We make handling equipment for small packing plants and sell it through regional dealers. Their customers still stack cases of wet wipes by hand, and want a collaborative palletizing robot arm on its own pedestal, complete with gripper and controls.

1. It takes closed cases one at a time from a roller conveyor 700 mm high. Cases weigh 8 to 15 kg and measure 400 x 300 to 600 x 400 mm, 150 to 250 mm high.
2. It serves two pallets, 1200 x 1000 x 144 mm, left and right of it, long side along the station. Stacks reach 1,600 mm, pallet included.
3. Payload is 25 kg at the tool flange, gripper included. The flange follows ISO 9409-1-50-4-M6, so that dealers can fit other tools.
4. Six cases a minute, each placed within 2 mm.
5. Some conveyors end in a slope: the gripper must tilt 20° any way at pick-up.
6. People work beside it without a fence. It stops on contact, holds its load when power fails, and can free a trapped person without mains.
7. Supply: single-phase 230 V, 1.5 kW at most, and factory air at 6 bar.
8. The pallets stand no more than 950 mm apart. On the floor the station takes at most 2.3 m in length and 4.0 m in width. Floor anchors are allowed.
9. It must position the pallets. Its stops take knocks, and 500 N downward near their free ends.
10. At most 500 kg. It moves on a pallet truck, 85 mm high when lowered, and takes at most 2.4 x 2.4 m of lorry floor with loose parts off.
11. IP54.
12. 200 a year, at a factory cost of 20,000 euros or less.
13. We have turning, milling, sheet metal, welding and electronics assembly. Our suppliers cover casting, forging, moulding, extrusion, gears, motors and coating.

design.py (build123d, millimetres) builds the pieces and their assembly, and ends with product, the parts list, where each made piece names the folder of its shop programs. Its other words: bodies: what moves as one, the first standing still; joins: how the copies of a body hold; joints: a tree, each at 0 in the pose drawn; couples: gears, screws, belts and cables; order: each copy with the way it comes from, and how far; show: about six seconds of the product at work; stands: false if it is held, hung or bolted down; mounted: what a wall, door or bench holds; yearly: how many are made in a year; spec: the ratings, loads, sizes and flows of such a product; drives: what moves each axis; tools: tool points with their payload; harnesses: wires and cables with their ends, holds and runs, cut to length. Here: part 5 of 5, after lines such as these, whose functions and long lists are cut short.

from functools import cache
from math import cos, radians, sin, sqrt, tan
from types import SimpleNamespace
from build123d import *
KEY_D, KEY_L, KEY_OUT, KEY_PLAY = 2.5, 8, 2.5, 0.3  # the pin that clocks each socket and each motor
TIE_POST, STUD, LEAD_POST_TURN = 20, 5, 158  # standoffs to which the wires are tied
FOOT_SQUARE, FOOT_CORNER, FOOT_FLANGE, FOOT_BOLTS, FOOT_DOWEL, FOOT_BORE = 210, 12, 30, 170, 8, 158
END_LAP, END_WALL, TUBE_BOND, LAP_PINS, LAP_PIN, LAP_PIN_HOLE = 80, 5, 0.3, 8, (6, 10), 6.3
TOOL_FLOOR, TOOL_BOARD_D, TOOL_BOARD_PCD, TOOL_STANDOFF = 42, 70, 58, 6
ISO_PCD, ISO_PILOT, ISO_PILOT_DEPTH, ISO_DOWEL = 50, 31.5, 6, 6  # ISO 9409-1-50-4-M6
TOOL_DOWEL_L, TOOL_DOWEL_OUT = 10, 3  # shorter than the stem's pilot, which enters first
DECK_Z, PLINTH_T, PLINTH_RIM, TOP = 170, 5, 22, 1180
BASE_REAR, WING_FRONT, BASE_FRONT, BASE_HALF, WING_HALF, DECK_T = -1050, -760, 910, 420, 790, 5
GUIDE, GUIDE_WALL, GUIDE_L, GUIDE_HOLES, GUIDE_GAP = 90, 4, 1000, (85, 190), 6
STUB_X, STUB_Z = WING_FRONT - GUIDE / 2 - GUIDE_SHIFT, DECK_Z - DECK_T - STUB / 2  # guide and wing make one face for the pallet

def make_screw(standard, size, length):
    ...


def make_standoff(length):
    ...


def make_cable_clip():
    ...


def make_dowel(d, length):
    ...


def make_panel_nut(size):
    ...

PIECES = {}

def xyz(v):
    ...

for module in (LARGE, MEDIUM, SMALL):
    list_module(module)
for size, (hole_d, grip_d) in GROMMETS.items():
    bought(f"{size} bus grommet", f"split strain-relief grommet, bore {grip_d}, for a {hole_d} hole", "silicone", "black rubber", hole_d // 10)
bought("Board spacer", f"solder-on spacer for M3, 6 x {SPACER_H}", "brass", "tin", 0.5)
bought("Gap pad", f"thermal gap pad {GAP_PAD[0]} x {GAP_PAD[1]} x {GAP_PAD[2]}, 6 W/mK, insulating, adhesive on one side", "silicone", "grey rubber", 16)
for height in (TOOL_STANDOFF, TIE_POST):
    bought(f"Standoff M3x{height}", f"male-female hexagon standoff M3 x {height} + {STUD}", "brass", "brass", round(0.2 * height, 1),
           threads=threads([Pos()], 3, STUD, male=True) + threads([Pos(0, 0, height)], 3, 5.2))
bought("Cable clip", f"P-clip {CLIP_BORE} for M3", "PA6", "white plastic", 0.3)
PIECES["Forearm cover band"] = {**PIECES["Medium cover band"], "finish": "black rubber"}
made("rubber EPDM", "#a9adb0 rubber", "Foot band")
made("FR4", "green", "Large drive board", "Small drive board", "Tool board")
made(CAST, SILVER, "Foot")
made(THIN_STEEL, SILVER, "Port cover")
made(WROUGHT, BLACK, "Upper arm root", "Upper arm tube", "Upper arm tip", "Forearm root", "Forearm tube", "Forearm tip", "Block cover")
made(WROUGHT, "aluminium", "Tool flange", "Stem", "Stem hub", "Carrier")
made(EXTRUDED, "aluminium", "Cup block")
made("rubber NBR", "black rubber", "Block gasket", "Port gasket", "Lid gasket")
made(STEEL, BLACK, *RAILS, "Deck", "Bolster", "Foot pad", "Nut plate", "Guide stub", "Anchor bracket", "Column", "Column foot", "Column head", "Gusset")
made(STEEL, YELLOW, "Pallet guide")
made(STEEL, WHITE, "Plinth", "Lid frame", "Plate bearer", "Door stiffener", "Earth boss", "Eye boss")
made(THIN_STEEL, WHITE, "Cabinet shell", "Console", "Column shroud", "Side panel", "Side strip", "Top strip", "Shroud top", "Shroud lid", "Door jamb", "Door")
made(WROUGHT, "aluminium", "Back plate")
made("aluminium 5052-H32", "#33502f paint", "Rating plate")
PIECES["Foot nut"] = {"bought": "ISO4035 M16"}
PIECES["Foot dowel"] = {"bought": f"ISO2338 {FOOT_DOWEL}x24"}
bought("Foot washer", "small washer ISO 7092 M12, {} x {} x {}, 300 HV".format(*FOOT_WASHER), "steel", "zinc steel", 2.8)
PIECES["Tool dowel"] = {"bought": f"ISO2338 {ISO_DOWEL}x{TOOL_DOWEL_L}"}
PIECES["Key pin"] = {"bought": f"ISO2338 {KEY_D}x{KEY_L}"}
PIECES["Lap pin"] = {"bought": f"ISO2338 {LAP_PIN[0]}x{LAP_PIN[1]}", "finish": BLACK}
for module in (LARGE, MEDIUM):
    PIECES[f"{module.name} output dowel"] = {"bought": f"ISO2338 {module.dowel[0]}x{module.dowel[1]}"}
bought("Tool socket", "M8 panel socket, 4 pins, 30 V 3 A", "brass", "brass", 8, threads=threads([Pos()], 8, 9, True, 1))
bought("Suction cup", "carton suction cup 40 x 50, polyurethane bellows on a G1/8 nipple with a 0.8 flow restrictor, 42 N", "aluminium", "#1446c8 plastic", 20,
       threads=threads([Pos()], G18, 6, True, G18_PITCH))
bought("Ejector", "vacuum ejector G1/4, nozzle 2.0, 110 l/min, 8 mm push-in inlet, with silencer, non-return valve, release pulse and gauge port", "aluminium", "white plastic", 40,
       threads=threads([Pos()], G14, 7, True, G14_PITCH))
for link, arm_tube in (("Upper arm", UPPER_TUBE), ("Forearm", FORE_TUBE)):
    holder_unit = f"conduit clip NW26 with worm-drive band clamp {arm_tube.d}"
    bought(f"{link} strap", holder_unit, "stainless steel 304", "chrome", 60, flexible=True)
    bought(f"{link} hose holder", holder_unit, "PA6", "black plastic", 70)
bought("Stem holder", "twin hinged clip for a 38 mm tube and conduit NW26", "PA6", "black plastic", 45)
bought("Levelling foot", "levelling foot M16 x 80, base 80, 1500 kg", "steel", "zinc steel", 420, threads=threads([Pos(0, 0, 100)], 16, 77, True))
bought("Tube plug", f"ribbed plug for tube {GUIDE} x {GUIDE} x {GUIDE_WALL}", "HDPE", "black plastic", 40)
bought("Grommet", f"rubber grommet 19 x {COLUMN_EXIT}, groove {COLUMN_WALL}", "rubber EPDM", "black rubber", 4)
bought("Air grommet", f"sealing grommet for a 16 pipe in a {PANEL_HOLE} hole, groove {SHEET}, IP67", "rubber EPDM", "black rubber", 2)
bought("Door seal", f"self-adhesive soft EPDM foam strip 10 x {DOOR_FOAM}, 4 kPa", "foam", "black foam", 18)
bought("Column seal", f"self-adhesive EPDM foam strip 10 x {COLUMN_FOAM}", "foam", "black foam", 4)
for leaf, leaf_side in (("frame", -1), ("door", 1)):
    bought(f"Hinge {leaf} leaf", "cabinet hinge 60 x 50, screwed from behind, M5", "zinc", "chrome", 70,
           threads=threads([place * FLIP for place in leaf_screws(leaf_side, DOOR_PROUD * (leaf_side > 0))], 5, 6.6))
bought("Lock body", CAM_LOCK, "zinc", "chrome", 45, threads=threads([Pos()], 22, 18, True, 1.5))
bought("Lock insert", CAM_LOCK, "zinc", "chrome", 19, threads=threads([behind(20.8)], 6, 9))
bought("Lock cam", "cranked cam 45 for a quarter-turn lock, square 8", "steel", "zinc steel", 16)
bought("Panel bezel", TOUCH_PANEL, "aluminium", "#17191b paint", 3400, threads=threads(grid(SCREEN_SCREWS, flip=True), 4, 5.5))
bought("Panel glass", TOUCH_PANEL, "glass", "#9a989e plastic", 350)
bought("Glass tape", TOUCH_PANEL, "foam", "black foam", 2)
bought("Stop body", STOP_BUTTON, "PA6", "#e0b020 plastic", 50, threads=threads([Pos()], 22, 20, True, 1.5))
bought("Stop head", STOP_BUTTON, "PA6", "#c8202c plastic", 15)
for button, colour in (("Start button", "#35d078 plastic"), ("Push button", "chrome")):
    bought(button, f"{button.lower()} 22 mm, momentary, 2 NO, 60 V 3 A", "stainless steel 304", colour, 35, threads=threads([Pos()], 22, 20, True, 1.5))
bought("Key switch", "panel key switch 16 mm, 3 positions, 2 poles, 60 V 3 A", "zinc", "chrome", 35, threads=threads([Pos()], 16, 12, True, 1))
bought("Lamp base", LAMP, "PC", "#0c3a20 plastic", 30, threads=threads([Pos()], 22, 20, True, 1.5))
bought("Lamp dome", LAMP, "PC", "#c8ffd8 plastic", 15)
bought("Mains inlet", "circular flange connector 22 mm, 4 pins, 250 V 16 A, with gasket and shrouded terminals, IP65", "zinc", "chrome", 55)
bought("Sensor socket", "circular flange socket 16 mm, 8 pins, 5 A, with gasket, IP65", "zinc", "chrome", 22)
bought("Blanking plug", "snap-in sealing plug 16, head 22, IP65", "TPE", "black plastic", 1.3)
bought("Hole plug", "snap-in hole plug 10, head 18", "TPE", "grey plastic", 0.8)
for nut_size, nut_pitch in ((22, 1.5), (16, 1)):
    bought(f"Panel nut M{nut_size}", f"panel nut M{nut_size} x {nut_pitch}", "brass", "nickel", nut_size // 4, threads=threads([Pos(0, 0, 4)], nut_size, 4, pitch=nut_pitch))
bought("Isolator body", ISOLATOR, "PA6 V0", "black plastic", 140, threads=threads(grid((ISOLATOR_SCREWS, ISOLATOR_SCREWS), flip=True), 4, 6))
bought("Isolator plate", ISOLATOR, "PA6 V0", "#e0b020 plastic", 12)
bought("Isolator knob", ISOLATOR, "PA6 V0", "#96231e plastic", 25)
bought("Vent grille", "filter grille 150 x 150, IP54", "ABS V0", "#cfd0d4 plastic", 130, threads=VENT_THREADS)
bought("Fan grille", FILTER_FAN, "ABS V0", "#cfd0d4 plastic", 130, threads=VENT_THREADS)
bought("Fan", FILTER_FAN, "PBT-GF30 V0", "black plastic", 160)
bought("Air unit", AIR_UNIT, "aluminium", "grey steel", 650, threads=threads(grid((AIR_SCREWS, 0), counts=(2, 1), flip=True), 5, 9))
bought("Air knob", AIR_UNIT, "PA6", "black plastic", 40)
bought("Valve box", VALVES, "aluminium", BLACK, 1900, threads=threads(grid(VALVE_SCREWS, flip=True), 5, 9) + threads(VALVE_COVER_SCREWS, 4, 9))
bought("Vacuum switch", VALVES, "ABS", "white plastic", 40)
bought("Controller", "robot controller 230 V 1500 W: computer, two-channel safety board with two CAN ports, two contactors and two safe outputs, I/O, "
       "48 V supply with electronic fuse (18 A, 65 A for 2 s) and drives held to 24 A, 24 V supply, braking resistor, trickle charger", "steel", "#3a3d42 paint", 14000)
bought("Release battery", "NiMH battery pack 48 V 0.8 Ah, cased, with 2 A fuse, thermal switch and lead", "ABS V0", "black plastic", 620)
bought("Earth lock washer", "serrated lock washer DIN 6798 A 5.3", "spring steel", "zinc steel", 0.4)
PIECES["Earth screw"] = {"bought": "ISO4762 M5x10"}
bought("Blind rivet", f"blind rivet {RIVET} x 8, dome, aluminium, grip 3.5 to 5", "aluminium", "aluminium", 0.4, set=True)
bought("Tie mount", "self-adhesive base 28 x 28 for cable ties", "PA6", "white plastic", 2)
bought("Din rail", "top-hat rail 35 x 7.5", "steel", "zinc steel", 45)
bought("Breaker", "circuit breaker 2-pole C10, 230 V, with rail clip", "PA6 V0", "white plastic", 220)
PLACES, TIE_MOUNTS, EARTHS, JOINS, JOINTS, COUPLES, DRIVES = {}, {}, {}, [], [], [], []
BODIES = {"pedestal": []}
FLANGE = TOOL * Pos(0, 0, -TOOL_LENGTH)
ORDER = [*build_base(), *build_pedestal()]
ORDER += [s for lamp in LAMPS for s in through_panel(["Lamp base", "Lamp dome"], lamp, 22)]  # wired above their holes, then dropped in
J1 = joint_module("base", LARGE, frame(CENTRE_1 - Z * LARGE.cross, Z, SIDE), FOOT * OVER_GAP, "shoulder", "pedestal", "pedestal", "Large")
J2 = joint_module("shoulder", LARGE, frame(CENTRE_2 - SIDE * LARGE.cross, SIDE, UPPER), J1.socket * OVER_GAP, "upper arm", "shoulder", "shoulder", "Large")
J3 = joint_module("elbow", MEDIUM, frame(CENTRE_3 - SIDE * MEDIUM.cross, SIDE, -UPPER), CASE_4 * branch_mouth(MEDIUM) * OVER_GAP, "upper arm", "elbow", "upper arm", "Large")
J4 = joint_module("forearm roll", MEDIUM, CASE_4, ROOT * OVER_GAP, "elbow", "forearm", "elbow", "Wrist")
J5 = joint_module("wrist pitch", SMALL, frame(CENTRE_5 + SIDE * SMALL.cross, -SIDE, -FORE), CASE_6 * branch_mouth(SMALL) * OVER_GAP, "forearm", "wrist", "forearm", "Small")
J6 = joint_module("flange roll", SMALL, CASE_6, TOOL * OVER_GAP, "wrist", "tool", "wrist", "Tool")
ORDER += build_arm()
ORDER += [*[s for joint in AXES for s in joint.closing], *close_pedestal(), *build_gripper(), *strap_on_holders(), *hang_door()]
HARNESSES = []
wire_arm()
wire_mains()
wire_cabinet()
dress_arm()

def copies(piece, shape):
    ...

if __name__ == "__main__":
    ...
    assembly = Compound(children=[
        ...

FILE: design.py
        *copies("Button screw M4x6", make_screw("ISO7380", 4, 6)),  # Button screw M4x6
        *copies("Button screw M4x10", make_screw("ISO7380", 4, 10)),  # Button screw M4x10
        *copies("Button screw M4x16", make_screw("ISO7380", 4, 16)),  # Button screw M4x16
        *copies("Button screw M5x10", make_screw("ISO7380", 5, 10)),  # Button screw M5x10
        *copies("Button screw M5x8", make_screw("ISO7380", 5, 8)),  # Button screw M5x8
        *copies("Button screw M6x8", make_screw("ISO7380", 6, 8)),  # Button screw M6x8
        *copies("Button screw M8x12", make_screw("ISO7380", 8, 12)),  # Button screw M8x12
        *copies("Cap screw M12x45", make_screw("ISO4762", 12, 45)),  # Cap screw M12x45
        *copies("Cap screw M2.5x16", make_screw("ISO4762", 2.5, 16)),  # Cap screw M2.5x16
        *copies("Cap screw M3x10", make_screw("ISO4762", 3, 10)),  # Cap screw M3x10
        *copies("Cap screw M3x16", make_screw("ISO4762", 3, 16)),  # Cap screw M3x16
        *copies("Cap screw M3x25", make_screw("ISO4762", 3, 25)),  # Cap screw M3x25
        *copies("Cap screw M3x6", make_screw("ISO4762", 3, 6)),  # Cap screw M3x6
        *copies("Cap screw M4x16", make_screw("ISO4762", 4, 16)),  # Cap screw M4x16
        *copies("Cap screw M4x30", make_screw("ISO4762", 4, 30)),  # Cap screw M4x30
        *copies("Cap screw M4x35", make_screw("ISO4762", 4, 35)),  # Cap screw M4x35
        *copies("Cap screw M4x6", make_screw("ISO4762", 4, 6)),  # Cap screw M4x6
        *copies("Cap screw M4x8", make_screw("ISO4762", 4, 8)),  # Cap screw M4x8
        *copies("Cap screw M5x10", make_screw("ISO4762", 5, 10)),  # Cap screw M5x10
        *copies("Cap screw M5x12", make_screw("ISO4762", 5, 12)),  # Cap screw M5x12
        *copies("Cap screw M5x16", make_screw("ISO4762", 5, 16)),  # Cap screw M5x16
        *copies("Cap screw M5x50", make_screw("ISO4762", 5, 50)),  # Cap screw M5x50
        *copies("Cap screw M6x14", make_screw("ISO4762", 6, 14)),  # Cap screw M6x14
        *copies("Cap screw M6x16", make_screw("ISO4762", 6, 16)),  # Cap screw M6x16
        *copies("Cap screw M6x20", make_screw("ISO4762", 6, 20)),  # Cap screw M6x20
        *copies("Cap screw M6x60", make_screw("ISO4762", 6, 60)),  # Cap screw M6x60
        *copies("Countersunk screw M4x10", make_screw("ISO10642", 4, 10)),  # Countersunk screw M4x10
        *copies("Countersunk screw M5x12", make_screw("ISO10642", 5, 12)),  # Countersunk screw M5x12
        *copies("Countersunk screw M6x16", make_screw("ISO10642", 6, 16)),  # Countersunk screw M6x16
        *copies("Countersunk screw M6x20", make_screw("ISO10642", 6, 20)),  # Countersunk screw M6x20
        *copies("Foot dowel", make_dowel(FOOT_DOWEL, 24)),  # Foot dowel
        *copies("Hexagon bolt M8x20", make_screw("ISO4017", 8, 20)),  # Hexagon bolt M8x20
        *copies("Key pin", make_dowel(KEY_D, KEY_L)),  # Key pin
        *copies("Lap pin", make_dowel(*LAP_PIN)),  # Lap pin
        *copies("Panel nut M16", make_panel_nut(16)),  # Panel nut M16
        *copies("Panel nut M22", make_panel_nut(22)),  # Panel nut M22
        *copies("Standoff M3x20", make_standoff(TIE_POST)),  # Standoff M3x20
        *copies("Standoff M3x6", make_standoff(TOOL_STANDOFF)),  # Standoff M3x6
        *copies("Cable clip", make_cable_clip()),  # Cable clip
        *copies("Tool dowel", make_dowel(ISO_DOWEL, TOOL_DOWEL_L)),  # Tool dowel
    ])

CARRY = {"shoulder": -22, "elbow": 6, "wrist pitch": -16}  # the flange keeps facing down
SET_DOWN = {"shoulder": -4, "elbow": 36, "wrist pitch": 32}
PICK = {"shoulder": 0, "elbow": 0, "wrist pitch": 0}
product = {
    "name": "Collaborative palletizing robot",
    "yearly": 200,
    "pieces": PIECES,
    "bodies": BODIES,
    "joins": JOINS,
    "joints": JOINTS,
    "couples": COUPLES,
    "drives": DRIVES,
    "tools": [{"on": "Tool flange-1", "at": xyz(FLANGE), "payload_kg": 25}],
    "stands": False,  # two floor anchors, set on site, hold the brackets; the feet only rest on the floor
    "mounted": ["Anchor bracket-1", "Anchor bracket-2", *[f"Levelling foot-{k + 1}" for k in range(4)]],
    "harnesses": HARNESSES,
    "order": ORDER,
    "show": [{"move": CARRY, "seconds": 1},
             {"move": {"base": 85, "flange roll": 90}, "seconds": 1.3},
             {"move": SET_DOWN, "seconds": 1},
             {"move": {**CARRY, "forearm roll": 20}, "seconds": 0.9},
             {"move": {"base": -95, "forearm roll": 0, "flange roll": -90}, "seconds": 2},
             {"move": SET_DOWN, "seconds": 1},
             {"move": {**PICK, "base": 0, "flange roll": 0}, "seconds": 1.5}],
    "spec": {"grams": 400000, "volts": 230, "watts": 1500, "ip": 54,
             "loads": [{"on": "Pallet guide-1", "newtons": 500, "way": [0, 0, -1], "at": [STUB_X, WING_HALF + GUIDE_L - 50, DECK_Z]}],
             # the 0.7 bar are below the room's pressure
             "flows": [{"of": "air", "bar": 0.7, "in": xyz(PLACES["Suction cup"][0] * Pos(0, 0, 10)), "out": xyz(PLACES["Ejector"][0] * Pos(0, 0, 18)), "bore": 4}]},
}
